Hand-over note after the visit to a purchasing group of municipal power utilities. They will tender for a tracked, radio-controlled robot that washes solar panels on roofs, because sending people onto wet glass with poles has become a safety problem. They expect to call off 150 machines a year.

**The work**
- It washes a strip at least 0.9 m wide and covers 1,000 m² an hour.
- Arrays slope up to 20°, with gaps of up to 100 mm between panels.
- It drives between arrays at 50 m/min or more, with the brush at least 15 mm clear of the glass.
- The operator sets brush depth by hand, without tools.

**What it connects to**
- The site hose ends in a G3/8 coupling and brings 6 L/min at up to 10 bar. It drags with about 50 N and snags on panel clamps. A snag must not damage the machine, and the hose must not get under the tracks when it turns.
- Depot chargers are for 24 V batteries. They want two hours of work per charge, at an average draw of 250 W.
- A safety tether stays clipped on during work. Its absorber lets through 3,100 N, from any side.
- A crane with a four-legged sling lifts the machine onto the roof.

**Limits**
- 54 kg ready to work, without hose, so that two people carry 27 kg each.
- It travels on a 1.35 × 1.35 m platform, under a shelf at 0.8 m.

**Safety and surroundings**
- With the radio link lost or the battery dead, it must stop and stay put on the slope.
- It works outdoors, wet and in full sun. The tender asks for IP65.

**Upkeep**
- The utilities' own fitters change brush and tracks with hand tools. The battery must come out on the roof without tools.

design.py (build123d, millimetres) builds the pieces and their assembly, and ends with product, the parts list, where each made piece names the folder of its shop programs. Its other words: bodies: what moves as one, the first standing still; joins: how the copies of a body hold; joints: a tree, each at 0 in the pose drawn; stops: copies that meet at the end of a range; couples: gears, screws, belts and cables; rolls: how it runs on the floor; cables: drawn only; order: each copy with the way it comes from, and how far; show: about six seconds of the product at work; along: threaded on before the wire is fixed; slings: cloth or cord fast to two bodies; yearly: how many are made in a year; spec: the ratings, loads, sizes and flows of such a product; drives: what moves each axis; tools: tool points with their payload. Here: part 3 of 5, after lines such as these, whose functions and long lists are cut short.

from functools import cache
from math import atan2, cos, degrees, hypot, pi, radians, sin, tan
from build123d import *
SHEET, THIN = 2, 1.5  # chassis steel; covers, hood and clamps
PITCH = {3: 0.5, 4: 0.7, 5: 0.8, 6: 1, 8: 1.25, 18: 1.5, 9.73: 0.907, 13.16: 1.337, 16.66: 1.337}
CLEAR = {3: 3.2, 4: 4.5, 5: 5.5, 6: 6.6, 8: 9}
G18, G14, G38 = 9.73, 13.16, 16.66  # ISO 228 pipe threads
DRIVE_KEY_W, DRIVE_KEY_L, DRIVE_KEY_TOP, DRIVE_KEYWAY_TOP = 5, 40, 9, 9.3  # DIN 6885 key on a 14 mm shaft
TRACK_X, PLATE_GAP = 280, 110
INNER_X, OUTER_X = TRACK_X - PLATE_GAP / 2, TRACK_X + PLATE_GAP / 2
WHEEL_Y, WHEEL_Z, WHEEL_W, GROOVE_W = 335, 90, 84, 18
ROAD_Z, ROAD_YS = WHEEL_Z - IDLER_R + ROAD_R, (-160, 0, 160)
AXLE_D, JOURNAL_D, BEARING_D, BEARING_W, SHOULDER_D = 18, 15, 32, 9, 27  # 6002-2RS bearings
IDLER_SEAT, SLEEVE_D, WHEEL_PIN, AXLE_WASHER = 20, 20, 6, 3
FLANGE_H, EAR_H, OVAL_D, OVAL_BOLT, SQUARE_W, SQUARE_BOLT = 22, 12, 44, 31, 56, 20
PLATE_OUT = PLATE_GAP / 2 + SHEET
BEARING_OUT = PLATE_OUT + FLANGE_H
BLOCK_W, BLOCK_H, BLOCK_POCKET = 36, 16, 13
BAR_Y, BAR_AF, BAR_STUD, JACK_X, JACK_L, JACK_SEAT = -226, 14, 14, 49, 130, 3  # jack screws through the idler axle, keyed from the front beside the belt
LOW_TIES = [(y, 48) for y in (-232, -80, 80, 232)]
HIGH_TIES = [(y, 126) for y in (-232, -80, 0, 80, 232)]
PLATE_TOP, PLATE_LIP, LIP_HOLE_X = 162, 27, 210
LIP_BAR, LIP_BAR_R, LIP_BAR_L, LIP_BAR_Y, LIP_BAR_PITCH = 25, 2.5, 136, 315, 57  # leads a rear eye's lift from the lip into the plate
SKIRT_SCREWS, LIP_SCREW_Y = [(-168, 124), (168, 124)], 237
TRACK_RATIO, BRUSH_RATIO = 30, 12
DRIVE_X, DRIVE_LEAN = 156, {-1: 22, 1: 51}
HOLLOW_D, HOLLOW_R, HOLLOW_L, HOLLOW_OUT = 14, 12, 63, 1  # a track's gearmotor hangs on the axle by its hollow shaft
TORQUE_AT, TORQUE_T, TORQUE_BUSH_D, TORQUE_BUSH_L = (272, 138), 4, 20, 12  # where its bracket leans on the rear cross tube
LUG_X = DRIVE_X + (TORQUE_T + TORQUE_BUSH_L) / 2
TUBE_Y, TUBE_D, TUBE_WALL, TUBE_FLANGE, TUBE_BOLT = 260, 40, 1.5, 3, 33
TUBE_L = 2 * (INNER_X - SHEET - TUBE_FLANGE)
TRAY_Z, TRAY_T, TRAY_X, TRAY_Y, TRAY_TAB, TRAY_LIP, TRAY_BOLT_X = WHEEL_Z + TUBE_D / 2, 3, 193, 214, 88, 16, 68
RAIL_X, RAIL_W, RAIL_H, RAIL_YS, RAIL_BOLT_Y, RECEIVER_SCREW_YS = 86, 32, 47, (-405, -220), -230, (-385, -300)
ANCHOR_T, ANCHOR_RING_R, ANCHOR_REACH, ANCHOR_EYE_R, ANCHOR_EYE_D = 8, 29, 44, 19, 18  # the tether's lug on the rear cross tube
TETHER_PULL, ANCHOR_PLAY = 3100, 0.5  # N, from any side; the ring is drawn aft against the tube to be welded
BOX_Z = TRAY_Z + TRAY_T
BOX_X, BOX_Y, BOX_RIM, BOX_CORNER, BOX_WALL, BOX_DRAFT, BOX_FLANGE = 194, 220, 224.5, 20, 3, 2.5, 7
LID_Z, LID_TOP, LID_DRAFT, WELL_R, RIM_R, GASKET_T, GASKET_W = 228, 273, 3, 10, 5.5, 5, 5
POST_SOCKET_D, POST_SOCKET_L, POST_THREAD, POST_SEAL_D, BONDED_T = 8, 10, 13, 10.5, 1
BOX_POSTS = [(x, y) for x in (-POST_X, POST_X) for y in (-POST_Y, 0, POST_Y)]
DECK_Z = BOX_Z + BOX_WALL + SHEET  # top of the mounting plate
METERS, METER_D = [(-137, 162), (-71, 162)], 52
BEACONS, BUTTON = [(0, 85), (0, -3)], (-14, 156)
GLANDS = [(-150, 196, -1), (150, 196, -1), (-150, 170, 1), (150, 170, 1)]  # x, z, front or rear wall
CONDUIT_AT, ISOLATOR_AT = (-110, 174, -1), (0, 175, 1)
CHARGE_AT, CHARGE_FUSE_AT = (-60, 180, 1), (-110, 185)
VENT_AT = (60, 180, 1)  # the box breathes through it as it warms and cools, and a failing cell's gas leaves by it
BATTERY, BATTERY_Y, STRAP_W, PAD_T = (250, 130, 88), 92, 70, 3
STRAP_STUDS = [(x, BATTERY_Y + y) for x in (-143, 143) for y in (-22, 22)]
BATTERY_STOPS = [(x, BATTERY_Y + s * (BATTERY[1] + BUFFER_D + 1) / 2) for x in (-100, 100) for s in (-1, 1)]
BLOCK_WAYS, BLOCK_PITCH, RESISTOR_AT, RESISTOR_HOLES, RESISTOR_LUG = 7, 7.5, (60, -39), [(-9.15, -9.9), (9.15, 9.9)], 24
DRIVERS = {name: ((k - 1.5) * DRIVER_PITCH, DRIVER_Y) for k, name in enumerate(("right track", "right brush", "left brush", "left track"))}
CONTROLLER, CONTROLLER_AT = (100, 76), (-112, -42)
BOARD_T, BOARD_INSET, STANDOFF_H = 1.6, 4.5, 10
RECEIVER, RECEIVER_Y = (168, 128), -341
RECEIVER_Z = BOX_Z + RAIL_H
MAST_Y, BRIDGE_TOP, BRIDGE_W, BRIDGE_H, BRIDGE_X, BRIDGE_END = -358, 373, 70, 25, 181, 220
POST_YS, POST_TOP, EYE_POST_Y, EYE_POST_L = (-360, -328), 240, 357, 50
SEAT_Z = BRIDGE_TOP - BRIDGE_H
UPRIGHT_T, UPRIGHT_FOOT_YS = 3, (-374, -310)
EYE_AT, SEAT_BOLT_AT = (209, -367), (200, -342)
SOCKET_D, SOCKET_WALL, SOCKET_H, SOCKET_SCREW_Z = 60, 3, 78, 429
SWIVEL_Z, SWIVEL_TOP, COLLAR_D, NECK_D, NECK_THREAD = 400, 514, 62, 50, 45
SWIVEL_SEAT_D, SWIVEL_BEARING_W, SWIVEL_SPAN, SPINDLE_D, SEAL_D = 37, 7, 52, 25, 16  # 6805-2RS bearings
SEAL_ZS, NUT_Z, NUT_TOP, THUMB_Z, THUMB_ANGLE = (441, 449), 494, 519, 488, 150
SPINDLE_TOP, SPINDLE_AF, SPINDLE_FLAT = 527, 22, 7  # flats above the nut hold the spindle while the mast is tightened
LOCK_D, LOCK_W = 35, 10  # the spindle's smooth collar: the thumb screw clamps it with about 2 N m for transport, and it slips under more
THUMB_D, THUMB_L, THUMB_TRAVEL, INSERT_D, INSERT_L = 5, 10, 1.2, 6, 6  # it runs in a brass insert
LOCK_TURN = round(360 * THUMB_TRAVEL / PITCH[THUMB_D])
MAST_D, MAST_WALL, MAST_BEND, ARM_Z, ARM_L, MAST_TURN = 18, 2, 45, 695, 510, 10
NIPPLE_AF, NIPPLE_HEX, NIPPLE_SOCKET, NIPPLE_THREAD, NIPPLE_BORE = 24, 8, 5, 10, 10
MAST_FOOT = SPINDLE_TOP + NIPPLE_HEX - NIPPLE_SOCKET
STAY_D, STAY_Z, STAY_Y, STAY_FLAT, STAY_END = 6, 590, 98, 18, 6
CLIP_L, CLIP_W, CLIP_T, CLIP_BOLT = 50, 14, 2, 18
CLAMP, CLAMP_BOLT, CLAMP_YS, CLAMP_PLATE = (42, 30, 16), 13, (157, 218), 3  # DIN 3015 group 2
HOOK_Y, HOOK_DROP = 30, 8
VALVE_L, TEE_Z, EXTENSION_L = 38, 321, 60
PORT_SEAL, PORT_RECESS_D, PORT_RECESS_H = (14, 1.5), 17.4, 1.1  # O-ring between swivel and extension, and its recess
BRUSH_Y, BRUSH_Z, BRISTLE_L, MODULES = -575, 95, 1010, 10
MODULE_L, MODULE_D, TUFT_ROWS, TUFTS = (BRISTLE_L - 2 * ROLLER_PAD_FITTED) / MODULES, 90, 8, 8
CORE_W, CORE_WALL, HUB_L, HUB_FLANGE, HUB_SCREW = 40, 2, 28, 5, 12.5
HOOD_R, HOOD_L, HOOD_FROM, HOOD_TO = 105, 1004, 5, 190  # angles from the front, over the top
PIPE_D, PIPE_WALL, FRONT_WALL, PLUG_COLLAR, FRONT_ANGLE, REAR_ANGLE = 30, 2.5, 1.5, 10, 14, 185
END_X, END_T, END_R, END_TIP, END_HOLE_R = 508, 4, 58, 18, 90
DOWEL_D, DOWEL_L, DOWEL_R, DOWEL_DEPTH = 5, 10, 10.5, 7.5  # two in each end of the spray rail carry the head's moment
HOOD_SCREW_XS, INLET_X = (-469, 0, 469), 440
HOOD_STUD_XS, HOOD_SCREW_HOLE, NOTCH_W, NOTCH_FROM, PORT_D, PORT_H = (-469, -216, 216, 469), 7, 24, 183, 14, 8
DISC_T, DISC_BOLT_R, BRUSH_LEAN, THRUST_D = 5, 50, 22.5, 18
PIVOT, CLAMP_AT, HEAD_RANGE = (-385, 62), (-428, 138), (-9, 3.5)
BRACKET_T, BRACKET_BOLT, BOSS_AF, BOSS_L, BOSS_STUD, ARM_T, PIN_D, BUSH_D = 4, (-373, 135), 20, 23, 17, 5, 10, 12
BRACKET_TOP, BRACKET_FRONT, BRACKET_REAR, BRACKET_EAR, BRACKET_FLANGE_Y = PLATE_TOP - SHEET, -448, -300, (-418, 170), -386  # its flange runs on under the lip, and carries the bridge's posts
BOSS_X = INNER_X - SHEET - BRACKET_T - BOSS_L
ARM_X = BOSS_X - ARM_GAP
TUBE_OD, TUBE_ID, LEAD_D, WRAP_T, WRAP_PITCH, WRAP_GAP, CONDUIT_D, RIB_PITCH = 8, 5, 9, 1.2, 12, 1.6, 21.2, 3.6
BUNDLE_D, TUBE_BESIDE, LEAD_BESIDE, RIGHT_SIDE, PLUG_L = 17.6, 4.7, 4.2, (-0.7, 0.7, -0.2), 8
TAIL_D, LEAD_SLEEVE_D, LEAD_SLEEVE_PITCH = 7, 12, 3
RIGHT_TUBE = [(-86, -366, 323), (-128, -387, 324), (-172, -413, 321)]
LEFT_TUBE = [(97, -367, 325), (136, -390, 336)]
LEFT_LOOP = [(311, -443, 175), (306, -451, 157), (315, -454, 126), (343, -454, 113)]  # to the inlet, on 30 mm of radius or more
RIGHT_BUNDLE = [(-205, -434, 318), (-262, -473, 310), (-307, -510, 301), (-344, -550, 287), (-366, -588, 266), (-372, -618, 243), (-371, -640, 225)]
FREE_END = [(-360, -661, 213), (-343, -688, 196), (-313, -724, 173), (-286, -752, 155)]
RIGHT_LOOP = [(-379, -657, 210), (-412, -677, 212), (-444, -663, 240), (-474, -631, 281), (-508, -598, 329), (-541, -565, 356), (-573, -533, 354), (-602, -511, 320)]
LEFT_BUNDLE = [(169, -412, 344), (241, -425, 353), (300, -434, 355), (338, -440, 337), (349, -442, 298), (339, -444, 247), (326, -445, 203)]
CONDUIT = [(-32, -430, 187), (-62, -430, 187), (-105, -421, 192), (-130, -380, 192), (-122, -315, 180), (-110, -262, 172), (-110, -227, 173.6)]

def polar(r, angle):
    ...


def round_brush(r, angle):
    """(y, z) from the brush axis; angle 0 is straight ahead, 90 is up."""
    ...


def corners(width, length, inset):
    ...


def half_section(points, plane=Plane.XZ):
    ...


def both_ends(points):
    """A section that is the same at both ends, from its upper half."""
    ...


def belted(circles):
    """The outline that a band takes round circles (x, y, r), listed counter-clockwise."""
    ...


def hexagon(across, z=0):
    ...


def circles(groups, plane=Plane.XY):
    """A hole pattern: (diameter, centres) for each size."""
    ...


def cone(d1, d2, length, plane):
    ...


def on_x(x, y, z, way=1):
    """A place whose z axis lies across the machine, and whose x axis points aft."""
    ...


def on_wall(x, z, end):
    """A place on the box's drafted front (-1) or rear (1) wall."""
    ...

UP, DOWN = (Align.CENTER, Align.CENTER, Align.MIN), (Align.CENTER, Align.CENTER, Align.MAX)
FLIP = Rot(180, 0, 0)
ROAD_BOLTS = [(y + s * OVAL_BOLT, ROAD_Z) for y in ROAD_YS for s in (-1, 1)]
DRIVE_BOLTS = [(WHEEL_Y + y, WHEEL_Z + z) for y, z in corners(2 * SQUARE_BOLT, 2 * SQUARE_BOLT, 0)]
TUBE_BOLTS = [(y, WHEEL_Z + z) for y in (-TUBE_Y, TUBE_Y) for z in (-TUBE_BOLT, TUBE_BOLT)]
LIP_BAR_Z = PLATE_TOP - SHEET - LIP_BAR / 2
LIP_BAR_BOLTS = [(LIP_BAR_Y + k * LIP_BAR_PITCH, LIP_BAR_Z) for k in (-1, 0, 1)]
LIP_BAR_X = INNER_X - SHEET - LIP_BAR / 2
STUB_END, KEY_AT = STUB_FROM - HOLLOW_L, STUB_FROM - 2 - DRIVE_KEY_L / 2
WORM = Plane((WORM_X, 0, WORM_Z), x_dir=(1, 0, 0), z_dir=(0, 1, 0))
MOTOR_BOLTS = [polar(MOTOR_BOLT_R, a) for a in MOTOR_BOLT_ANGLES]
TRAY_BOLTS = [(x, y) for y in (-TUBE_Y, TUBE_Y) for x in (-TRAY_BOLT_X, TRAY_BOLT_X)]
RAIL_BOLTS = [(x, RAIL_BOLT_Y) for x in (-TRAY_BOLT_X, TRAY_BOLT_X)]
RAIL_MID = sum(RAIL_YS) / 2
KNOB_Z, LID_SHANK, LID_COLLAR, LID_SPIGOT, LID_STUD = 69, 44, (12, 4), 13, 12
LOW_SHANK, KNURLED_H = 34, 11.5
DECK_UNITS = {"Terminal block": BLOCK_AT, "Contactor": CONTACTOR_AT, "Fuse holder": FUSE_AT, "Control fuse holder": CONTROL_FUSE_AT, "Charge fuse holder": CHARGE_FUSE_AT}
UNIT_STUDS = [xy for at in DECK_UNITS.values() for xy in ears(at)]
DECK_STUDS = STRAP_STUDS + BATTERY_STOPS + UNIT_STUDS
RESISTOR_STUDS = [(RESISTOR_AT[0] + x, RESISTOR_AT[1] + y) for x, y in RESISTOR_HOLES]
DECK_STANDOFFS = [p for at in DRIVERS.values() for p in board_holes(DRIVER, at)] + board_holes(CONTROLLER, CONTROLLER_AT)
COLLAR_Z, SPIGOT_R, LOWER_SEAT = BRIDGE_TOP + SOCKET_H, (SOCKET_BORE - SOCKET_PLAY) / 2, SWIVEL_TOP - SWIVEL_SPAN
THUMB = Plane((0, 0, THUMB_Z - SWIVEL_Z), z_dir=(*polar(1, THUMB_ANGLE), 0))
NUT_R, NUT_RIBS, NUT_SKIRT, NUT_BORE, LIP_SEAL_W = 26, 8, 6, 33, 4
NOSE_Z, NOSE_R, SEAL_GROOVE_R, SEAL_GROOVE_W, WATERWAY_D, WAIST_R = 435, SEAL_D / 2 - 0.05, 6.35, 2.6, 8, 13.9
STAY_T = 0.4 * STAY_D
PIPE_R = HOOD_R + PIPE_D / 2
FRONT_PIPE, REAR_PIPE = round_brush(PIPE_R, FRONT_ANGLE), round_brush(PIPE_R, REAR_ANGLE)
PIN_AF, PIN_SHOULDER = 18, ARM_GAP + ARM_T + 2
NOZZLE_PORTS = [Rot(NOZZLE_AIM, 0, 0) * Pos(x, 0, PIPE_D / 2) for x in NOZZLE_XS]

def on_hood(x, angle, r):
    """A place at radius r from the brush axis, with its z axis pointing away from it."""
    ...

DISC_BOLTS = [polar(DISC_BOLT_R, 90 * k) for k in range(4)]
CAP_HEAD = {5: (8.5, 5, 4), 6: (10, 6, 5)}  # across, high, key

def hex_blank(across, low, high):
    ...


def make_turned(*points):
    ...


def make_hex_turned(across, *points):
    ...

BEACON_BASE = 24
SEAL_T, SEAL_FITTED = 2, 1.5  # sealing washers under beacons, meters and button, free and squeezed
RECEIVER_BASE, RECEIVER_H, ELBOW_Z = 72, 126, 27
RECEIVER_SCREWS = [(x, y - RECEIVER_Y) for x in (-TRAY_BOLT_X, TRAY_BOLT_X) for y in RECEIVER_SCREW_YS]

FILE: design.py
@cache
def make_inlet_elbow():
    with BuildPart() as elbow:
        revolve(half_section([(0, -6), (G18 / 2, -6, 0.6), (G18 / 2, 0), (7, 0), (7, 7), (5.5, 7), (5.5, 33, 1), (0, 33)]), Axis.Z)
        add(cone(13, 13, 27, Plane((6, 0, 27), z_dir=(-1, 0, 0))))
        add([cone(6, 6, 35, Plane.XY.offset(-6)), cone(5, 5, 10, Plane((0, 0, 27), z_dir=(-1, 0, 0))), cone(8, 8, 14, Plane((-8, 0, 27), z_dir=(-1, 0, 0)))], mode=Mode.SUBTRACT)
    return elbow.part


@cache
def make_nozzle():
    with BuildPart() as nozzle:
        revolve(half_section([(2.5, -8), (G18 / 2, -8, 0.6), (G18 / 2, 0), *hex_blank(12, 0, 5), (0.7, 5), (0.7, 2), (2.5, 0)]), Axis.Z)
        extrude(hexagon(12), 10, both=True, mode=Mode.INTERSECT)
        with Locations((0, 0, 5)):
            Box(16, 1.6, 3, mode=Mode.SUBTRACT)
    return nozzle.part


VALVE_PLUG_R, VALVE_SEAT, VALVE_STOP = 6, 13, 7.5


@cache
def make_valve_body():
    """Along y, with the ball at the origin."""
    half = VALVE_L / 2
    with BuildPart() as body:
        extrude(Plane.XZ * hexagon(21), half, both=True)
        Cylinder(10, VALVE_SEAT, align=UP)
        revolve(half_section(both_ends([(4, half - 10.5), (G38 / 2, half - 10.5), (G38 / 2, half), (0, half)]), Plane.XY), Axis.Y, mode=Mode.SUBTRACT)
        revolve(half_section([(0, -7), (VALVE_PLUG_R + 0.03, -7), (VALVE_PLUG_R + 0.03, 7), (3.03, 7), (3.03, VALVE_SEAT), (0, VALVE_SEAT)]), Axis.Z, mode=Mode.SUBTRACT)
        extrude(circles([(3, [(0, VALVE_STOP)])], Plane.XY.offset(VALVE_SEAT)), 3)
    return body.part


@cache
def make_valve_lever():
    with BuildPart() as lever:
        with BuildSketch(Plane.XY.offset(VALVE_SEAT + 0.2)):
            with Locations((0, 2)):
                RectangleRounded(13, 26, 3)
        extrude(amount=14, taper=3)
        revolve(half_section([(0, -6.95), (VALVE_PLUG_R, -6.95), (VALVE_PLUG_R, 6.95), (3, 6.95), (3, VALVE_SEAT + 0.2), (10, VALVE_SEAT + 0.2), (10, VALVE_SEAT + 4.5, 1), (0, VALVE_SEAT + 4.5)]), Axis.Z)
        with BuildSketch(Plane.XY.offset(VALVE_SEAT)):
            with BuildLine(mode=Mode.PRIVATE) as path:
                CenterArc((0, 0), VALVE_STOP, 0, 90)
            SlotArc(path.line.edge(), 3.1)
        extrude(amount=3.3, mode=Mode.SUBTRACT)
        with Locations(Plane.XZ):
            Hole(4)
    return lever.part


def make_inlet_coupling():
    """The sprung balls of the hose's socket ride out over its ramp when the hose snags, before the mast can bend."""
    return make_hex_turned(21, (4, -9), (G38 / 2, -9, 0.8), (G38 / 2, 0), *hex_blank(21, 0, 5), (8, 5), (8, 7), (10, 9), (10, 14, 1), (4, 14))


@cache
def make_stay_clip():
    with BuildPart() as clip:
        with BuildSketch(Plane.XY.offset(STAY_T / 2)):
            SlotOverall(CLIP_L, CLIP_W)
            with Locations((-CLIP_BOLT, 0), (CLIP_BOLT, 0)):
                Circle(CLEAR[5] / 2, mode=Mode.SUBTRACT)
        extrude(amount=CLIP_T)
        Cylinder(MAST_D / 2 + CLIP_T, CLIP_W, rotation=(90, 0, 0))
        split(bisect_by=Plane.XY.offset(STAY_T / 2))
        with Locations(Plane.XZ):
            Hole(MAST_D / 2)
    return clip.part


@cache
def make_clamp_half():
    with BuildPart() as half:
        with Locations((0, 0, 0.3)):
            Box(CLAMP[0], CLAMP[1], CLAMP[2] - 0.3, align=UP)
        with Locations(Plane.XZ):
            Hole(MAST_D / 2)
        with Locations((-CLAMP_BOLT, 0), (CLAMP_BOLT, 0)):
            Hole(CLEAR[6] / 2)
    return half.part


@cache
def make_clamp_cover():
    with BuildPart() as cover:
        with BuildSketch():
            RectangleRounded(CLAMP[0] - 1.5, CLAMP[1], 2)
        extrude(amount=CLAMP_PLATE)
        with Locations((-CLAMP_BOLT, 0), (CLAMP_BOLT, 0)):
            Hole(CLEAR[6] / 2)
    return cover.part


@cache
def make_snap_hook():
    """Hangs from the origin, in the plane y = 0."""
    with BuildPart() as hook:
        path = belted([(0, -7.5, 7.5), (0, -60, 12)]).wire()
        path = Plane.XZ * path
        sweep(Plane(path @ 0, z_dir=path % 0) * circles([(5, [(0, 0)])]), path)
        add(cone(7.5, 7.5, 14, Plane((-9.6, 0, -33), z_dir=(-0.086, 0, -1))))
    return hook.part


def cuff(z):
    """Section of a cuff round the end of the lead's sleeve, which stands at z."""
    r = LEAD_SLEEVE_D / 2 + 0.1
    return [(r + 0.8, z - 1), (r + 0.8, z + 2.5), (r, z + 2.5), (r, z)]


@cache
def make_sleeve_tape():
    return make_turned((LEAD_D / 2, -4), (LEAD_D / 2 + 0.6, -4), *cuff(0), (LEAD_D / 2, 0))


@cache
def make_motor_plug():
    with BuildPart() as plug:
        revolve(half_section([(0, -34), (5, -34), (7, -22), (7, 22), (6, 32), *cuff(40), (0, 40)]), Axis.Z)
        with BuildSketch(Plane.XY.offset(-22)):
            RectangleRounded(19, 15, 4)
        extrude(amount=36)
        with Locations((0, -8, 4)):
            Box(8, 5, 16)
    return plug.part


TIE_Y, TIE_W, TIE_T, RAIL_TIE_X, RAIL_TIE_APART = 104, 4.8, 1.2, 505, 23


@cache
def make_cable_tie(r, apart, held_r):
    """Round a can or rail, and the plug or lead that lies beside it."""
    with BuildPart() as tie:
        extrude(belted([(0, 0, r + TIE_T), (0, apart, held_r + TIE_T)]), TIE_W / 2, both=True)
        with Locations((-r - 2, 0)):
            Box(5, 7, TIE_W + 0.8)
        extrude(belted([(0, 0, r), (0, apart, held_r)]), TIE_W, both=True, mode=Mode.SUBTRACT)
    return tie.part


def make_blanking_plug():
    r = TUBE_ID / 2
    barbs = [(r - 0.5, -PLUG_L), (r, 1 - PLUG_L), (r, 2.5 - PLUG_L), (r - 0.6, 2.5 - PLUG_L), (r, 4.5 - PLUG_L)]
    return make_turned((0, -PLUG_L), *barbs, (r, 0), (5, 0), (5, 4, 1), (0, 4))


@cache
def make_ear_clamp():
    with BuildPart() as clamp:
        Cylinder(TUBE_OD / 2 + 0.6, 6, align=UP)
        with Locations((-TUBE_OD / 2 - 1, 0)):
            Box(3, 3.5, 6, align=UP)
        Hole(TUBE_OD / 2)
    return clamp.part


def across(curve, u, towards=(0, -1, 0)):
    """A plane square to a curve, with its x axis as near that way as it can be."""
    along = curve % u
    return Plane(curve @ u, x_dir=Vector(towards) - along * along.dot(Vector(towards)), z_dir=along)


@cache
def make_spiral_wrap(bore, *route):
    """A band wound round a route; the route's first point is the origin."""
    curve = Spline(*[Vector(p) - route[0] for p in route])
    band, turns = (WRAP_PITCH - WRAP_GAP) / curve.length, round(curve.length / WRAP_PITCH) - 1
    planes = [across(curve, k / (12 * turns) * (1 - band) + band / 2, (0.7, -0.7, 0.2)) for k in range(12 * turns + 1)]
    section = both_ends([(bore / 2, (WRAP_PITCH - WRAP_GAP) / 2), (bore / 2 + WRAP_T, (WRAP_PITCH - WRAP_GAP) / 2 - 0.3)])
    rails = [[plane.from_local_coords((*polar(r, 30 * k), z)) for k, plane in enumerate(planes)] for r, z in section]
    edges = [Edge.make_spline(rail, parameters=list(range(len(planes)))) for rail in rails]
    sides = [Face.make_surface_from_curves(a, b) for a, b in zip(edges, edges[1:] + edges[:1])]
    with BuildPart() as wrap:
        add(Solid(Shell(sides + [Face(Wire.make_polygon([rail[k] for rail in rails])) for k in (0, -1)])).fix(), clean=False)
    return wrap.part


def beside(route, offset, towards=(0, -1, 0), count=12):
    """Places along a route, to one side of it."""
    planes = [across(Spline(*route), k / count, towards) for k in range(count + 1)]
    return [plane.shift_origin(plane.origin + plane.x_dir * offset) for plane in planes]

@cache
def make_wrap_tape():
    """Round tube and lead, and over the wrap's first turn."""
    pair = lambda more: belted([(-TUBE_BESIDE, 0, TUBE_OD / 2 + more), (LEAD_BESIDE, 0, LEAD_D / 2 + more)])
    wrap = BUNDLE_D / 2 + WRAP_T
    with BuildPart() as tape:
        revolve(half_section([(0, -1.2), (wrap + 0.8, -1.2, 0.6), (wrap + 0.8, 8), (wrap, 8), (wrap, -0.3), (0, -0.3)]), Axis.Z)
        extrude(Pos(0, 0, -1) * pair(0.8), -5)
        extrude(pair(0.03), -6, mode=Mode.SUBTRACT)
    return tape.part


def hose(outside, inside):
    """A hollow run through two rows of rings; each row is a list of stretches."""
    walls = [face for rings in outside + inside for face in Solid.make_loft(rings).faces() if face.geom_type != GeomType.PLANE]
    with BuildPart() as run:
        add(Solid(Shell(walls + [Face(outside[k][k], [inside[k][k]]) for k in (0, -1)])).fix(), clean=False)
    return run.part


def tube_route(side, spots, way):
    """From the tee through the spots."""
    return Spline((side * 52, MAST_Y, TEE_Z), *spots, tangents=[(side, 0, 0), way], tangent_scalars=[1, 1])


def right_route():
    wrapped = beside(RIGHT_BUNDLE, -TUBE_BESIDE, RIGHT_SIDE)[:-1] + beside(FREE_END, 0, count=4)
    return tube_route(-1, RIGHT_TUBE + [plane.origin for plane in wrapped], wrapped[-1].z_dir)


def left_route():
    return tube_route(1, LEFT_TUBE + [plane.origin for plane in beside(LEFT_BUNDLE, -TUBE_BESIDE)] + LEFT_LOOP + [(INLET * Pos(-45, 0, 27)).position], (1, 0, 0))


def beyond(route, bundle, length=None):
    """Points of a tube's route, from a little past its bundle on over that length, or to the end."""
    start = route.param_at_point(route.distance_to_with_closest_points(bundle[-1])[1]) + 4 / route.length
    end = start + length / route.length if length else 1
    return [tuple(route @ (start + (end - start) * k / 12)) for k in range(13)]


def water_tube(route, towards, straight):
    """Has its origin at the tee, and a straight piece at each end."""
    curve = route.translate((0, -MAST_Y, -TEE_Z))
    planes = [across(curve, k / 60, towards) for k in range(61)]
    stretches = [[planes[0].offset(-17.5), planes[0]], planes, [planes[-1], planes[-1].offset(straight)]]
    return hose(*[[[Wire.make_circle(r, plane) for plane in stretch] for stretch in stretches] for r in (TUBE_OD / 2, TUBE_ID / 2)])


@cache
def make_right_tube():
    return water_tube(right_route(), (0.7, -0.7, 0.2), PLUG_L)


@cache
def make_left_tube():
    return water_tube(left_route(), (0, -1, 0), 36.5)


def conduit_route():
    return Spline(*CONDUIT, tangents=[(-1, 0, 0), -on_wall(*CONDUIT_AT).z_axis.direction], tangent_scalars=[1, 1])


def corrugated(route, d, root, bore, pitch, towards):
    """A ribbed hose; the route's first point is the origin."""
    curve = route.translate(-(route @ 0))
    ribs = round(curve.length / pitch)
    ring = lambda u, size: Edge.make_circle(size / 2, across(curve, u, towards))
    outside = [ring((k + part) / ribs, size) for k in range(ribs) for part, size in ((0, root), (0.25, d), (0.75, d))] + [ring(1, root)]
    inside = [ring(k / ribs, bore) for k in [*range(0, ribs - 1, 2), ribs]]
    walls = [Face.make_surface_from_curves(a, b) for rings in (outside, inside) for a, b in zip(rings, rings[1:])]
    with BuildPart() as run:
        add(Solid(Shell(walls + [Face(Wire([outside[k]]), [Wire([inside[k]])]) for k in (0, -1)])).fix(), clean=False)
    return run.part


@cache
def make_conduit():
    return corrugated(conduit_route(), CONDUIT_D, CONDUIT_D - 2.6, CONDUIT_D - 3.8, RIB_PITCH, (0, 0, 1))


def loop_route():
    plug = NAMED["right brush motor"]["plug"]
    return Spline(*RIGHT_LOOP, (plug * Pos(0, 0, 40)).position, tangents=[(-0.6, -0.7, -0.4), -plug.z_axis.direction], tangent_scalars=[1, 1])


@cache
def make_lead_sleeve():
    return corrugated(loop_route(), LEAD_SLEEVE_D, LEAD_SLEEVE_D - 1.6, LEAD_D + 0.6, LEAD_SLEEVE_PITCH, (0, 1, 0))


# ---------------------------------------------------------------- where each copy sits, in the order of assembly
# Screws without a lock nut go in with threadlocker, save those that a hand sets; so do the lid screws' knobs and knurled nuts.
# Threadlocker cracks polycarbonate: the six screws through the box's floor go in dry, at 2 N m, and have a locking patch.
# Pipe threads of metal in metal, and the mast's M18 foot, take an anaerobic sealant, which also locks them; the swivel's outlet, in acetal, has an O-ring.
# Inlet elbow, glands, vent, isolator and charging socket bring their own gaskets.
PLACES, BODIES, JOINS, ORDER = {}, {"chassis": []}, [], []


def fit(piece, places, body="chassis"):
    """Enters copies of a piece and gives their names."""
    known = PLACES.setdefault(piece, [])
    names = [f"{piece}-{len(known) + k + 1}" for k in range(len(places))]
    known += places
    BODIES.setdefault(body, []).extend(names)
    return names


def way_of(place, sign=1):
    return [round(sign * v, 5) + 0.0 for v in place.z_axis.direction]


def point(place, x=0, y=0, z=0):
    return [round(v, 2) for v in (place * Pos(x, y, z)).position]


class Steps:
    """A run of assembly steps: the main line, or a group that is built aside."""

    def __init__(self, name=None, body="chassis"):
        self.name, self.body, self.steps = name, body, [] if name else ORDER

    def bring(self, names, way, travel=None):
        self.steps.append({"put": names, "from": list(way), "travel": travel} if travel else {"put": names})
        return names

    def put(self, piece, places, travel=None, way=None, body=None, join=None):
        """Copies come down their own z axis, unless a way is given; join is (the other copy or copies, how)."""
        places = places if isinstance(places, list) else [places]
        names = self.bring(fit(piece, places, body or self.body), way or way_of(places[0]), travel)
        if join:
            JOINS.extend([name, other, join[1]] for name, other in zip(names, join[0] * len(names)))
        return names

    def steer(self, piece, places, *path):
        self.steps.append({"put": fit(piece, places, self.body), "path": list(path)})

    def take(self, group, way=(0, 0, 1), travel=None, path=None):
        ORDER.append({"group": group.name, "steps": group.steps})
        if path:
            self.steps.append({"put": ["@" + group.name], "path": path})
        else:
            self.bring(["@" + group.name], way, travel)

    def bearing(self, kind, place, inner_body, outer_body, seat, travel=20, on_shaft=False):
        """Both rings in one step; the outer one is pressed into its seat, or the inner one onto its shaft."""
        inner, outer = fit(f"Bearing {kind} inner ring", [place], inner_body), fit(f"Bearing {kind} outer ring", [place], outer_body)
        self.bring(inner + outer, way_of(place), travel)
        JOINS.append([(inner if on_shaft else outer)[0], seat, "press"])
        return inner[0]


JOINTS, COUPLES, NAMED = [], [], {}


def hinge(name, on, moves, at, axis, **more):
    JOINTS.append({"name": name, "type": "hinge", "on": on, "moves": moves, "at": list(at), "axis": list(axis), **more})


def gearmotor(steps, kind, name, place, body, driven, joint, ratio, turn, *extras):
    """A whole gearmotor, in one step; its armature turns with the joint that it drives."""
    case, can, *others = [fit(f"{kind} {part}", [place], body)[0] for part in ("gearcase", "can", "gear cover", "terminal", *extras)]
    armature, output = fit(f"{kind} armature", [place], f"{name} rotor")[0], fit(f"{kind} output", [place * Rot(0, 0, turn)], driven)[0]
    steps.bring([case, can, *others, armature, output], (0, 0, 1))
    hinge(f"{name} rotor", body, f"{name} rotor", point(place * WORM.location), way_of(place * WORM.location))
    COUPLES.append({"follows": f"{name} rotor", "drive": joint, "ratio": ratio, "between": [armature, output], "unit": True})
    NAMED[name] = {"place": place, "case": case, "can": can, "output": output}
    return output


def track_unit(side, hand):
    """One track unit, built from its inner plate outward."""
    unit, drive, idler = Steps(f"{hand} track unit"), f"{hand} sprocket", f"{hand} idler"
    out, inward = (side, 0, 0), (-side, 0, 0)
    at = lambda x, yz, way=1: on_x(side * x, *yz, side * way)
    half = lambda x, yz, way: at(TRACK_X + way * x, yz, way)
    flat = lambda x0, x1, yz=(0, 0): on_x(min(side * x0, side * x1), *yz)
    lip = lambda y, z: Pos(side * LIP_HOLE_X, y, z)
    inner_face, front, rear = INNER_X - SHEET, (-WHEEL_Y, WHEEL_Z), (WHEEL_Y, WHEEL_Z)
    roads = {f"{hand} road wheel {k}": (y, ROAD_Z) for k, y in enumerate(ROAD_YS, 1)}

    def flanges(steps, way):
        seats = steps.put("Oval flange", [half(PLATE_OUT, yz, way) for yz in roads.values()], 10) + steps.put("Square flange", half(PLATE_OUT, rear, way), 10)
        steps.put("Cap screw M6x20", [half(PLATE_OUT + EAR_H, yz, way) for yz in ROAD_BOLTS], 35)
        steps.put("Cap screw M6x30", [half(BEARING_OUT, yz, way) for yz in DRIVE_BOLTS], 35)
        return seats

    def bearings(seats, way):
        for (body, yz), seat in zip([*roads.items(), (drive, rear)], seats):
            unit.bearing("6002", half(BEARING_OUT - BEARING_W, yz, way), body, "chassis", seat)

    def axle_ends(way, ends):
        for body, yz in ends:
            unit.put("Axle washer", half(BEARING_OUT, yz, way), 5, body=body)
            unit.put("Hex bolt M6x16", half(BEARING_OUT + AXLE_WASHER, yz, way), 20, body=body)

    def ties(way):
        unit.put("Hex bolt M8x16", [half(PLATE_OUT, yz, way) for yz in LOW_TIES], 30)
        unit.put("Cap screw M6x16", [half(PLATE_OUT, yz, way) for yz in HIGH_TIES], 30)
        unit.put("Lock nut M8", half(PLATE_OUT, (BAR_Y, WHEEL_Z), way), 25)
        unit.put("Tension block", half(PLATE_OUT, front, way), 15)
        unit.put("Hex bolt M8x12", half(PLATE_OUT + BLOCK_H, front, way), 30)

    def pinned_wheel(name, axle, wheel, yz, pin, travel=80):
        group = Steps(name, name)
        shaft, disc = group.put(axle, at(TRACK_X, yz)), group.put(wheel, at(TRACK_X, yz), 150)
        group.put(f"Wheel pin {WHEEL_PIN}x{pin}", at(TRACK_X, yz) * Rot(0, 90, 0) * Pos(0, 0, -pin / 2), 120, join=(shaft, "press"))
        unit.take(group, out, travel)
        return shaft[0], disc[0]

    plate = unit.put(f"{hand.title()} inner plate", Pos(side * INNER_X, 0, 0))
    unit.put("Clinch nut M6", [at(INNER_X, yz) for yz in ROAD_BOLTS + DRIVE_BOLTS + TUBE_BOLTS], 10, join=(plate, "press"))
    unit.put("Clinch nut M5", [lip(y, PLATE_TOP - SHEET) * FLIP for y in (-LIP_SCREW_Y, LIP_SCREW_Y)], 10, join=(plate, "press"))
    unit.put(f"{hand.title()} head bracket", Pos(side * inner_face, 0, 0), 40, inward)
    unit.put("Bridge post", [lip(y, (PLATE_TOP + POST_TOP) / 2) for y in POST_YS], 10)
    unit.put("Cap screw M6x20", [lip(y, BRACKET_TOP - BRACKET_T) * FLIP for y in POST_YS], 24)
    unit.put("Eye post", lip(EYE_POST_Y, PLATE_TOP + EYE_POST_L / 2) * Rot(0, 0, 30), 10)
    unit.put("Lip bar", Pos(side * LIP_BAR_X, LIP_BAR_Y, LIP_BAR_Z) * Rot(0, 90 - 90 * side, 0), 30, inward)
    unit.put("Cap screw M6x16", [at(INNER_X, yz) for yz in LIP_BAR_BOLTS], 20)
    unit.put("Hex bolt M8x40", lip(EYE_POST_Y, PLATE_TOP - SHEET - LIP_BAR) * FLIP * Rot(0, 0, 30), 45)
    bosses = unit.put("Head boss", [at(inner_face - BRACKET_T, yz) for yz in (PIVOT, CLAMP_AT)], 30, inward)
    unit.put("Hex bolt M8x16", at(inner_face - BRACKET_T, BRACKET_BOLT, -1), 30)
    unit.put("Lock nut M8", [at(INNER_X, PIVOT), at(INNER_X, BRACKET_BOLT), at(inner_face, CLAMP_AT)], 20)
    bearings(flanges(unit, -1), -1)

    unit.put("Lower spacer", [at(TRACK_X, yz) for yz in LOW_TIES], 20)
    unit.put("Upper spacer", [at(TRACK_X, yz) for yz in HIGH_TIES], 20)
    group = Steps(idler, idler)
    idler_wheel = group.put("Idler", at(TRACK_X, front))
    group.bearing("6002", half(IDLER_SEAT - BEARING_W, front, -1), "chassis", idler, idler_wheel[0], 40)
    group.put("Idler axle", at(TRACK_X, front), 130, body="chassis")
    group.bearing("6002", half(IDLER_SEAT - BEARING_W, front, 1), "chassis", idler, idler_wheel[0], 70)
    for way in (-1, 1):
        group.put("Idler sleeve", half(IDLER_SEAT, front, way), 60, body="chassis")
    unit.take(group, out, 60)
    unit.put("Tension bar", at(TRACK_X, (BAR_Y, WHEEL_Z)) * Rot(0, 0, -90), 20)
    tip = BAR_Y - BAR_AF / 2 + JACK_SEAT + 0.54  # on the seat's cone
    unit.put("Jack screw", [Pos(side * TRACK_X + x, tip - JACK_L, WHEEL_Z) * Rot(90, 0, 0) for x in (-JACK_X, JACK_X)], JACK_L + 5)
    ties(-1)
    wheels = {name: pinned_wheel(name, "Road axle", "Road wheel", yz, 40)[1] for name, yz in roads.items()}
    axle_ends(-1, roads.items())
    drive_axle, sprocket = pinned_wheel(drive, "Drive axle", "Sprocket", rear, 60, 160)
    belt = fit("Belt", [on_x(side * TRACK_X, 0, WHEEL_Z)])
    unit.steps.append({"put": belt, "in_place": "wound"})  # endless: it is slipped over the wheels with the idler run back

    group = Steps(f"{hand} outer plate")
    outer = group.put("Outer plate", flat(OUTER_X, OUTER_X + SHEET))
    group.put("Clinch nut M6", [at(OUTER_X, yz, -1) for yz in ROAD_BOLTS + DRIVE_BOLTS + SKIRT_SCREWS], 10, join=(outer, "press"))
    seats = flanges(group, 1)
    unit.take(group, out, 50)
    ties(1)
    bearings(seats, 1)  # the plate goes on without them, with room round every axle
    axle_ends(1, [*roads.items(), (drive, rear)])

    unit.put("Drive sleeve", half(BEARING_OUT, rear, -1), 115, body=drive)
    keyseat = Plane((side * (TRACK_X + KEY_AT), WHEEL_Y + DRIVE_KEY_TOP - DRIVE_KEY_W, WHEEL_Z), x_dir=(1, 0, 0), z_dir=(0, 1, 0))
    unit.put("Key", keyseat.location, 10, body=drive, join=([drive_axle], "press"))
    unit.put("Track cover", Pos(side * TRACK_X, 0, 0) * Rot(0, 0, 0 if side > 0 else 180), 90)
    unit.put("Washer M6", [at(OUTER_X + SHEET + THIN, yz) for yz in SKIRT_SCREWS], 5)
    unit.put("Button screw M6x12", [at(OUTER_X + SHEET + THIN + 1.6, yz) for yz in SKIRT_SCREWS], 16)
    unit.put("Button screw M5x10", [lip(y, PLATE_TOP + THIN) for y in (-LIP_SCREW_Y, LIP_SCREW_Y)], 35)

    hinge(f"{hand} track", "chassis", drive, (side * TRACK_X, *rear), (1, 0, 0))
    for name, yz, wheel in [(idler, front, idler_wheel[0]), *[(name, yz, wheels[name]) for name, yz in roads.items()]]:
        hinge(name, "chassis", name, (side * TRACK_X, *yz), (1, 0, 0))
        COUPLES.append({"follows": name, "drive": f"{hand} track", "between": [wheel, sprocket], "belt": belt[0]})
    NAMED[hand] = {"bosses": bosses, "sprocket": sprocket, "belt": belt[0], "idler": idler_wheel[0]}
    return unit


def track_motor(line, side, hand):
    """Slides onto the axle, until its bracket's bush meets the lug."""
    drive, group, flip = f"{hand} sprocket", Steps(f"{hand} motor"), 0 if side > 0 else 180
    at = lambda x, yz=(WHEEL_Y, WHEEL_Z), way=1: on_x(side * x, *yz, side * way)
    motor = at(DRIVE_X) * Rot(0, 0, flip - DRIVE_LEAN[side])
    gearmotor(group, "Track motor", f"{hand} motor", motor, "chassis", drive, f"{hand} track", side * TRACK_RATIO, DRIVE_LEAN[side] + flip, "brake")
    bracket = group.put("Motor bracket", on_x(side * (DRIVE_X + TORQUE_T / 2) - TORQUE_T / 2, WHEEL_Y, WHEEL_Z), 10, (side, 0, 0))
    group.put("Torque bush", at(DRIVE_X + TORQUE_T / 2, TORQUE_AT), 15, join=(bracket, "press"))
    group.put("Cap screw M6x16", [motor * Pos(x, y, TORQUE_T) for x, y in MOTOR_BOLTS], 25)
    line.take(group, path=[[-side * (HOLLOW_L + TORQUE_T), 0, 0], [-side * CAP_HEAD[6][1], 10, 0], [0, 200, 0]])
    shaft_end = DRIVE_X + HOLLOW_OUT - HOLLOW_L
    line.put("Axle washer", at(shaft_end, way=-1), 5, body=drive)
    line.put("Hex bolt M6x16", at(shaft_end - AXLE_WASHER, way=-1), 20, body=drive)
    line.put("Hex bolt M8x30", at(LUG_X - TORQUE_BUSH_L, TORQUE_AT, -1), 35)
    line.put("Lock nut M8", at(LUG_X + TORQUE_T, TORQUE_AT), 16)


def frame(line):
    line.take(track_unit(-1, "right"))
    for y in (-TUBE_Y, TUBE_Y):
        group = Steps(f"{'front' if y < 0 else 'rear'} cross member")
        tube = group.put("Cross tube", Pos(0, y, WHEEL_Z))
        if y > 0:
            group.put("Anchor lug", on_x(-ANCHOR_T / 2, y + ANCHOR_PLAY / 2 - 0.02, WHEEL_Z), TUBE_L / 2 + 10, join=(tube, "weld"))  # MIG fillets all round, on both faces
        for side in (-1, 1):
            group.put("Tube flange", on_x(side * TUBE_L / 2, y, WHEEL_Z, side), 10, join=(tube, "weld"))  # MIG fillet
        if y > 0:
            group.put("Torque lug", [on_x(x, y, WHEEL_Z) for x in (-LUG_X - TORQUE_T, LUG_X)], 20, (0, 0, 1), join=(tube, "weld"))
        line.take(group, (1, 0, 0), 40)
    line.steer("Cap screw M6x12", [on_x(-TUBE_L / 2, *yz) for yz in TUBE_BOLTS], [40, 0, 0], [0, -40, 0], [0, 0, 250])
    line.take(track_unit(1, "left"), (1, 0, 0), 40)
    line.steer("Cap screw M6x12", [on_x(TUBE_L / 2, *yz, -1) for yz in TUBE_BOLTS], [-40, 0, 0], [0, -40, 0], [0, 0, 250])
    line.put("Tray", Pos(0, 0, TRAY_Z), 150)
    for side, hand in ((-1, "right"), (1, "left")):
        track_motor(line, side, hand)
    line.put("Receiver rail", [Pos(side * RAIL_X, RAIL_MID, BOX_Z + RAIL_H / 2) * Rot(0, 90 - 90 * side, 0) for side in (1, -1)], 20, (0, 0, 1))
    line.put("Tube sleeve", [Pos(x, y, WHEEL_Z - TUBE_D / 2) for x, y in TRAY_BOLTS], 40, (0, 0, -1))
    line.put("Hex bolt M6x55", [Pos(x, y, WHEEL_Z - TUBE_D / 2) * FLIP for x, y in TRAY_BOLTS], 58)
    line.put("Hex bolt M6x16", [Pos(x, y, TRAY_Z) * FLIP for x, y in RAIL_BOLTS], 58)
    line.put("Lock nut M6", [Pos(x, y, BOX_Z + SHEET * (y < 0)) for x, y in TRAY_BOLTS + RAIL_BOLTS], 16)
    group = Steps("receiver")
    receiver = Pos(0, RECEIVER_Y, RECEIVER_Z)
    screws = fit("Receiver screw", [receiver * Pos(x, y, RECEIVER_BASE - 5) for x, y in corners(*RECEIVER, 8)])
    group.bring(fit("Receiver", [receiver]) + fit("Receiver aerial", [receiver * Pos(-37, -44, 0) * FLIP]) + screws, (0, 0, 1))
    group.put("Conduit elbow", receiver * Pos(0, 1.9 - RECEIVER[1] / 2, ELBOW_Z) * Rot(90, 0, 0), 15)
    line.take(group, (0, 0, 1), 60)
    line.put("Cap screw M6x12", [receiver * Pos(x, y, -SHEET) * FLIP for x, y in RECEIVER_SCREWS], 16)


def control_box(line):
    deck = lambda xy, z=0: Pos(*xy, DECK_Z + z)
    behind = lambda place: place * Pos(0, 0, -BOX_WALL) * FLIP
    box = Steps("tub")
    tub = box.put("Tub", Pos(0, 0, BOX_RIM))
    box.put("Gasket", Pos(0, 0, BOX_RIM), 10, join=(tub, "glue"))
    group = Steps("mounting plate")
    plate = group.put("Mounting plate", Pos(0, 0, DECK_Z - SHEET))
    group.put("Stud", [deck(xy, -SHEET) for xy in DECK_STUDS], 20, (0, 0, -1), join=(plate, "press"))
    group.put("Stud M3", [deck(xy, -SHEET) for xy in RESISTOR_STUDS], 15, (0, 0, -1), join=(plate, "press"))
    group.put("Standoff", [deck(xy, -SHEET) for xy in DECK_STANDOFFS], 15, (0, 0, -1), join=(plate, "press"))
    group.put("Driver board", [deck(xy, STANDOFF_H - SHEET) for xy in DRIVERS.values()], 20)
    group.put("Control board", deck(CONTROLLER_AT, STANDOFF_H - SHEET), 20)
    group.put("Board screw", [deck(xy, STANDOFF_H - SHEET + BOARD_T) for xy in DECK_STANDOFFS], 10)
    group.put("Precharge resistor", deck(RESISTOR_AT), 20)
    group.put("Lock nut M3", [deck(xy, SHEET) for xy in RESISTOR_STUDS], 15)
    for piece, xy in DECK_UNITS.items():
        group.put(piece, deck(xy), 20)
    group.put("Lock nut M5", [deck(xy, 4) for xy in UNIT_STUDS], 15)
    group.put("Battery stop", [deck(xy) for xy in BATTERY_STOPS], 15)
    box.take(group, (0, 0, 1), 130)
    for at in GLANDS:
        box.put("Cable gland", on_wall(*at), 12)
        box.put("Lock nut M16", behind(on_wall(*at)), 10)
    box.put("Conduit gland", on_wall(*CONDUIT_AT), 14)
    box.put("Lock nut M20", behind(on_wall(*CONDUIT_AT)), 10)
    box.put("Vent", on_wall(*VENT_AT), 14)
    box.put("Lock nut M20", behind(on_wall(*VENT_AT)), 10)
    charging = on_wall(*CHARGE_AT)
    box.bring(fit("Charge socket", [charging]) + fit("Charge socket cap", [charging]), way_of(charging), 28)
    box.put("Lock nut M20", behind(charging), 23)
    isolator = on_wall(*ISOLATOR_AT)
    box.bring(fit("Isolator plate", [isolator]) + fit("Isolator knob", [isolator * Pos(0, 0, 7.1)], "isolator knob"), way_of(isolator), 32)
    box.put("Isolator switch", behind(isolator), 28)
    hinge("isolator", "chassis", "isolator knob", point(isolator), way_of(isolator, -1), range=[0, 90], holds_by=["Isolator plate-1", "Isolator knob-1"])  # 0 is off; its detent and square shaft lie in the switch
    line.take(box, (0, 0, 1), 200)
    line.put("Post seal", [deck(xy, -SHEET / 2) for xy in BOX_POSTS], 120)  # squeezed between tub and post, it shuts off the screw's hole
    line.put("Box post", [deck(xy) for xy in BOX_POSTS], 120)
    line.put("Button screw M5x20", [Pos(*xy, TRAY_Z) * FLIP for xy in BOX_POSTS], 22)
    line.put("Battery", deck((0, BATTERY_Y)), 120)
    group = Steps("battery strap")
    strap = group.put("Battery strap", deck((0, BATTERY_Y)))
    group.put("Battery pad", deck((0, BATTERY_Y), BATTERY[2] - 1), 10, (0, 0, -1), join=(strap, "glue"))
    line.take(group, (0, 0, 1), 120)
    line.put("Wing nut M5", [deck(xy, THIN) * Rot(0, 0, 90) for xy in STRAP_STUDS], 15)

    lid, top = Steps("lid"), lambda xy, z=0: Pos(*xy, LID_TOP + z)
    lid.put("Lid", Pos(0, 0, LID_Z))
    lid.put("Beacon seal", [top(xy, SEAL_FITTED - SEAL_T) for xy in BEACONS], 10)
    for colour, xy in zip(("Amber", "Red"), BEACONS):
        lid.bring(fit(f"{colour} beacon", [top(xy, SEAL_FITTED)]) + fit(f"{colour} lens", [top(xy, SEAL_FITTED + BEACON_BASE)]), (0, 0, 1), 15)
    lid.put("Lock nut M16", [behind(top(xy)) for xy in BEACONS], 12)
    lid.put("Meter seal", [top(xy, SEAL_FITTED - SEAL_T) for xy in METERS], 10)
    for kind, xy in zip(("Hour", "Charge"), METERS):
        lid.bring(fit(f"{kind} meter", [top(xy, SEAL_FITTED)]) + fit(f"{kind} meter glass", [top(xy, SEAL_FITTED + 1)]), (0, 0, 1), 42)
    lid.put("Meter ring", [behind(top(xy)) for xy in METERS], 40)
    lid.put("Button seal", top(BUTTON, SEAL_FITTED - SEAL_T), 10)
    lid.put("Start button", top(BUTTON, SEAL_FITTED), 25)
    lid.put("Lock nut M12", behind(top(BUTTON)), 22)
    line.take(lid, (0, 0, 1), 80)
    wells = [Pos(*xy, LID_Z + BOX_WALL) for xy in BOX_POSTS]
    line.put("Bonded seal M8", wells, 50)
    line.put("Lid screw", [well * Pos(0, 0, BONDED_T) for well in wells[:3]], 75)
    line.put("Lid knob", [well * Pos(0, 0, BONDED_T + KNOB_Z - 1) for well in wells[:3]], 15)
    line.put("Low lid screw", [well * Pos(0, 0, BONDED_T) for well in wells[3:]], 75)
    line.put("Knurled nut M5", [well * Pos(0, 0, BONDED_T + LOW_SHANK) for well in wells[3:]], 15)


def bridge(line):
    for side, hand in ((-1, "Right"), (1, "Left")):
        line.put(f"{hand} upright", Pos(side * LIP_HOLE_X, MAST_Y, POST_TOP), 20)
    feet = [Pos(side * LIP_HOLE_X, y, POST_TOP + UPRIGHT_T) for side in (-1, 1) for y in POST_YS]
    line.put("Washer M6", feet, 5)
    line.put("Hex bolt M6x16", [foot * Pos(0, 0, 1.6) for foot in feet], 17)
    group = Steps("bridge")
    tube = group.put("Bridge", Pos(0, MAST_Y, BRIDGE_TOP - BRIDGE_H / 2))
    group.put("Swivel sleeve", Pos(0, MAST_Y, BRIDGE_TOP), 10, join=(tube, "weld"))  # TIG fillet, on a mandrel through the twelve-point hole
    line.take(group, (0, 0, 1), 30)
    seat = lambda side, xy, z: Pos(side * xy[0], xy[1], SEAT_Z + z)
    line.put("Hex bolt M6x16", [seat(side, SEAT_BOLT_AT, SHEET) for side in (-1, 1)], 30)
    line.put("Lock nut M6", [seat(side, SEAT_BOLT_AT, -UPRIGHT_T) * FLIP for side in (-1, 1)], 14)
    line.put("Eye bolt", [seat(side, EYE_AT, SHEET) * Rot(0, 0, turn) for side, turn in ((-1, 75), (1, -25))] + [Pos(side * LIP_HOLE_X, EYE_POST_Y, PLATE_TOP + EYE_POST_L) * Rot(0, 0, 90) for side in (-1, 1)], 30)
    line.put("Nut M8", [seat(side, EYE_AT, -UPRIGHT_T) * FLIP * Rot(0, 0, 30) for side in (-1, 1)], 10)

    axis = lambda z: Pos(0, MAST_Y, z)
    swivel = Steps("swivel")
    body = swivel.put("Swivel body", axis(SWIVEL_Z))
    swivel.put("Insert", axis(SWIVEL_Z) * THUMB.offset(NECK_D / 2).location, 10, join=(body, "press"))  # set hot
    group = Steps("spindle", "mast")
    spindle = group.put("Spindle", axis(NOSE_Z) * Rot(0, 0, THUMB_ANGLE))
    group.bearing("6805", axis(LOWER_SEAT + SWIVEL_BEARING_W) * FLIP, "mast", "chassis", spindle[0], 40, True)
    group.bearing("6805", axis(SWIVEL_TOP - SWIVEL_BEARING_W), "mast", "chassis", spindle[0], 20, True)
    for z in reversed(SEAL_ZS):
        group.put("O-ring", axis(z), 20, (0, 0, -1))
    swivel.take(group, (0, 0, 1), 90)
    JOINS.extend([f"Bearing 6805 outer ring-{k}", body[0], "press"] for k in (1, 2))
    nut = swivel.put("Swivel nut", axis(NUT_Z), 35)
    swivel.put("Lip seal", axis(NUT_TOP - LIP_SEAL_W), 15, join=(nut, "press"))  # keeps rain and spray off the bearings
    thumb = axis(SWIVEL_Z) * THUMB.offset(LOCK_D / 2 + THUMB_TRAVEL + THUMB_L).location
    swivel.put("Thumb screw", thumb, 15, body="thumb screw")
    JOINTS.append({
        "name": "mast lock", "type": "screw", "on": "chassis", "moves": "thumb screw", "at": point(thumb), "axis": way_of(thumb, -1), "pitch": PITCH[THUMB_D], "range": [0, LOCK_TURN]})
    swivel.put("Port seal", axis(SWIVEL_Z + PORT_RECESS_H / 2), 10, (0, 0, -1))
    swivel.put("Extension", axis(SWIVEL_Z), 15, (0, 0, -1))  # 3 N m, then to the nearest point of the bridge's hole
    line.take(swivel, (0, 0, 1), 120)
    line.put("Button screw M6x16", on_x(-SOCKET_D / 2, MAST_Y, SOCKET_SCREW_Z, -1), 15)
    line.put("Tee", axis(SWIVEL_Z - EXTENSION_L), 12, (0, 0, -1))


MAST = Pos(0, MAST_Y, 0) * Rot(0, 0, MAST_TURN)
VALVE_Y = ARM_L + NIPPLE_HEX - NIPPLE_SOCKET + VALVE_L / 2


def mast(line):
    arm = lambda y, x=0, z=0: MAST * Pos(x, y, ARM_Z + z)
    aft, near, far = Rot(-90, 0, 0), way_of(MAST * Rot(0, -90, 0)), way_of(MAST * Rot(0, 90, 0))
    group = Steps("mast", "mast")
    pipe = group.put("Mast", MAST * Pos(0, 0, MAST_FOOT))
    for nipple, place in (("Foot nipple", MAST * Pos(0, 0, SPINDLE_TOP) * FLIP), ("Mast nipple", arm(VALVE_Y - VALVE_L / 2) * aft)):
        group.put(nipple, place, 10, join=(pipe, "weld"))  # TIG, watertight
    sideways = lambda y, z, ears, way: MAST * Plane((0, y, z), x_dir=ears, z_dir=(way, 0, 0)).location
    clips = [(0, STAY_Z, (0, 1, 0)), (STAY_Y, ARM_Z, (0, 0, 1))]
    group.put("Stay clip", [sideways(*clip, 1) for clip in clips], 15)
    group.put("Stay", sideways((STAY_Y + CLIP_BOLT) / 2, (STAY_Z + ARM_Z - CLIP_BOLT) / 2, (0, STAY_Y - CLIP_BOLT, ARM_Z - CLIP_BOLT - STAY_Z), -1), 15)
    group.put("Stay clip", [sideways(*clip, -1) for clip in clips], 15, join=(pipe, "clamp"))
    JOINS.extend([f"Stay clip-{k}", pipe[0], "clamp"] for k in (1, 2))
    ear = lambda way: [sideways(*clip, way) * Pos(x, 0, STAY_T / 2 + CLIP_T) for clip in clips for x in (-CLIP_BOLT, CLIP_BOLT)]
    group.put("Cap screw M5x16", ear(-1), 20)
    group.put("Lock nut M5", ear(1), 12)
    for y, turn in zip(CLAMP_YS, (-90, 0)):
        top = arm(y) * Rot(0, turn, 0)
        for place in (top, top * Rot(0, 180, 0)):
            group.put("Clamp half", place, 15, join=(pipe, "clamp"))
        group.put("Clamp cover", top * Rot(0, 180, 0) * Pos(0, 0, CLAMP[2]), 10)
        if turn:
            hook_plate = group.put("Hook plate", MAST * Plane((-CLAMP[2] - CLAMP_PLATE, y, ARM_Z), x_dir=(0, 1, 0), z_dir=(1, 0, 0)).location, 10, near)
        else:
            group.put("Clamp cover", top * Pos(0, 0, CLAMP[2]), 10)
        bolts = lambda place: [place * Pos(x, 0, CLAMP[2] + CLAMP_PLATE) for x in (-CLAMP_BOLT, CLAMP_BOLT)]
        group.put("Hex bolt M6x45", bolts(top), 50)
        group.put("Lock nut M6", bolts(top * Rot(0, 180, 0)), 12)
    hook = fit("Snap hook", [arm(CLAMP_YS[0] + HOOK_Y, -CLAMP[2] - CLAMP_PLATE / 2, -HOOK_DROP - 3.2)], "mast")
    group.steps.append({"put": hook, "in_place": "opened"})
    JOINS.append([hook[0], hook_plate[0], "linked"])
    group.bring(fit("Valve body", [arm(VALVE_Y)], "mast") + fit("Valve lever", [arm(VALVE_Y)], "valve lever"), way_of(MAST * aft), 15)
    group.put("Inlet coupling", arm(VALVE_Y + VALVE_L / 2) * aft, 15)
    line.take(group, (0, 0, 1), 20)
    hinge("mast swivel", "chassis", "mast", (0, MAST_Y, SWIVEL_TOP), (0, 0, 1))
    hinge("valve", "mast", "valve lever", point(arm(VALVE_Y)), (0, 0, 1), range=[0, 90], holds_by=["Valve body-1", "Valve lever-1"])


HEAD = Pos(0, BRUSH_Y, BRUSH_Z)
SPRAY_RAIL = HEAD * on_hood(0, REAR_ANGLE, PIPE_R) * Rot(0, 0, 180) * Rot(0, 180, 0)

INLET = SPRAY_RAIL * Pos(INLET_X, PIPE_D / 2, 0) * Rot(-90, 0, 0)
RAIL_TIE = HEAD * on_x(RAIL_TIE_X, *REAR_PIPE) * Rot(0, 0, -45)


def brush_head(line):
    axis = lambda x, way: on_x(x, BRUSH_Y, BRUSH_Z, way)
    head, rails = Steps("head", "head"), {}
    rail_end = lambda side, angle: HEAD * on_x(side * END_X, *round_brush(PIPE_R, angle), side) * Rot(0, 0, side * (180 - angle))
    for name, plug, place, angle in (("Spray rail", "Rail plug", SPRAY_RAIL, REAR_ANGLE), ("Front rail", "Front plug", HEAD * on_hood(0, FRONT_ANGLE, PIPE_R), FRONT_ANGLE)):
        group = rails[name] = Steps(name.lower(), "head")
        pipe = group.put(name, place)
        plugs = [group.put(plug, rail_end(side, angle), 15, join=(pipe, "weld")) for side in (-1, 1)]  # TIG, watertight
        if name == "Spray rail":
            ports = [SPRAY_RAIL * port for port in NOZZLE_PORTS]
            group.put("Port boss", ports, 12, join=(pipe, "weld"))  # TIG, watertight, dressed flush
            group.put("Port boss", INLET, 12, join=(pipe, "weld"))
            arms = group.put("Head arm", [on_x(x, *PIVOT) for x in (-ARM_X, ARM_X - ARM_T)], 20, (0, 1, 0), join=(pipe, "weld"))
            group.put("Weld stud", [SPRAY_RAIL * Pos(x, 0, PIPE_D / 2) for x in HOOD_STUD_XS], 10, join=(pipe, "weld"))
            for side, arm, end in zip((-1, 1), arms, plugs):
                group.put("Pivot bush", on_x(side * ARM_X, *PIVOT, side), 10, join=([arm], "press"))
                group.put("Dowel", [rail_end(side, angle) * Pos(x, 0, END_T - DOWEL_L) for x in (-DOWEL_R, DOWEL_R)], 25, join=(end, "press"))
            group.put("Inlet elbow", INLET, 10)
            group.put("Nozzle", [port * Pos(0, 0, 1.5) for port in ports], 12)  # the taper thread seals anywhere in its last turn: each stops with its fan along the rail
        else:
            group.put("Rail sleeve", [place * Pos(x, 0, -PIPE_D / 2) for x in HOOD_SCREW_XS], 30, way_of(place, -1))
    head.put("Hood", HEAD)
    inside = lambda xs, angle: [HEAD * on_hood(x, angle, HOOD_R - THIN - 0.2) * FLIP for x in xs]
    head.take(rails["Spray rail"], (0, *round_brush(1, REAR_ANGLE)), 20)
    head.put("Lock nut M6", inside(HOOD_STUD_XS, REAR_ANGLE), 12)
    head.take(rails["Front rail"], (0, *round_brush(1, FRONT_ANGLE)), 20)
    seats = [HEAD * on_hood(x, FRONT_ANGLE, HOOD_R + PIPE_D) for x in HOOD_SCREW_XS]
    head.put("Washer M6", seats, 5)
    head.put("Hex bolt M6x45", [seat * Pos(0, 0, 1.6) for seat in seats], 50)
    head.put("Lock nut M6", inside(HOOD_SCREW_XS, FRONT_ANGLE), 12)

    roller = Steps("roller", "brush")
    roller.put("Brush core", axis(0, 1))
    for k in range(MODULES):
        x = (k + 0.5 - MODULES / 2) * MODULE_L
        roller.put("Brush module", axis(x, 1), BRISTLE_L / 2 - x + MODULE_L)
    for side in (-1, 1):
        roller.put("Roller pad", axis(side * BRISTLE_L / 2, -side), 15, (side, 0, 0))
        roller.put("Brush hub", axis(side * BRISTLE_L / 2, -side), 35, (side, 0, 0))
    for way in (Rot(0, 0, 0), FLIP):
        roller.put("Cap screw M5x12", [HEAD * way * Pos(side * (BRISTLE_L / 2 - HUB_SCREW), 0, CORE_W / 2) for side in (-1, 1)], 90)
    head.take(roller, (0, 0, -1), 200)

    for side, hand in ((-1, "right"), (1, "left")):
        head.put("End plate", axis(END_X if side > 0 else -END_X - END_T, 1), 25, (side, 0, 0))
        head.put("Lock nut M8", [HEAD * on_x(side * (END_X + END_T), *yz, side) for yz in (FRONT_PIPE, REAR_PIPE)], 18)
        group, flip = Steps(f"{hand} brush motor", "head"), 0 if side < 0 else 180
        motor = axis(side * (END_X + END_T + DISC_T), -side) * Rot(0, 0, flip - BRUSH_LEAN)
        gearmotor(group, "Brush motor", f"{hand} brush motor", motor, "head", "brush", "brush", -side * BRUSH_RATIO, BRUSH_LEAN - flip)
        group.put("Motor disc", motor, 35)
        group.put("Countersunk screw", [motor * Pos(x, y, DISC_T) for x, y in MOTOR_BOLTS], 25)
        group.put("Thrust bush", motor * Pos(0, 0, DISC_T), 30)  # on a side slope the hub leans on its flange
        head.take(group, (side, 0, 0), 35)
        head.put("Hex bolt M4x10", [motor * Pos(x, y, 0) * FLIP for x, y in DISC_BOLTS], 80)
    line.take(head, (0, -1, 0), 150)

    pin = lambda side, yz: on_x(side * (BOSS_X - PIN_SHOULDER), *yz, side)
    line.put("Pivot pin", pin(-1, PIVOT), 25, (1, 0, 0))
    line.put("Pivot pin", [pin(1, PIVOT), pin(1, CLAMP_AT)], 25, (-1, 0, 0))
    line.put("Toothed washer", on_x(-BOSS_X, *CLAMP_AT), 30, (0, 0, 1))
    line.put("Large washer M8", on_x(ARM_T - ARM_X, *CLAMP_AT), 5)
    line.put("Wing knob", on_x(ARM_T + 2 - ARM_X, *CLAMP_AT) * Rot(0, 0, 12), 20)
    hinge("head height", "chassis", "head", (0, *PIVOT), (-1, 0, 0), range=list(HEAD_RANGE), holds_by=["Toothed washer-1", "Head arm-1"])
    hinge("brush", "head", "brush", (0, BRUSH_Y, BRUSH_Z), (1, 0, 0))


TUBE_WRAPS = {"Tube wrap": beyond(right_route(), RIGHT_BUNDLE), "Left tube wrap": beyond(left_route(), LEFT_BUNDLE, 84)}
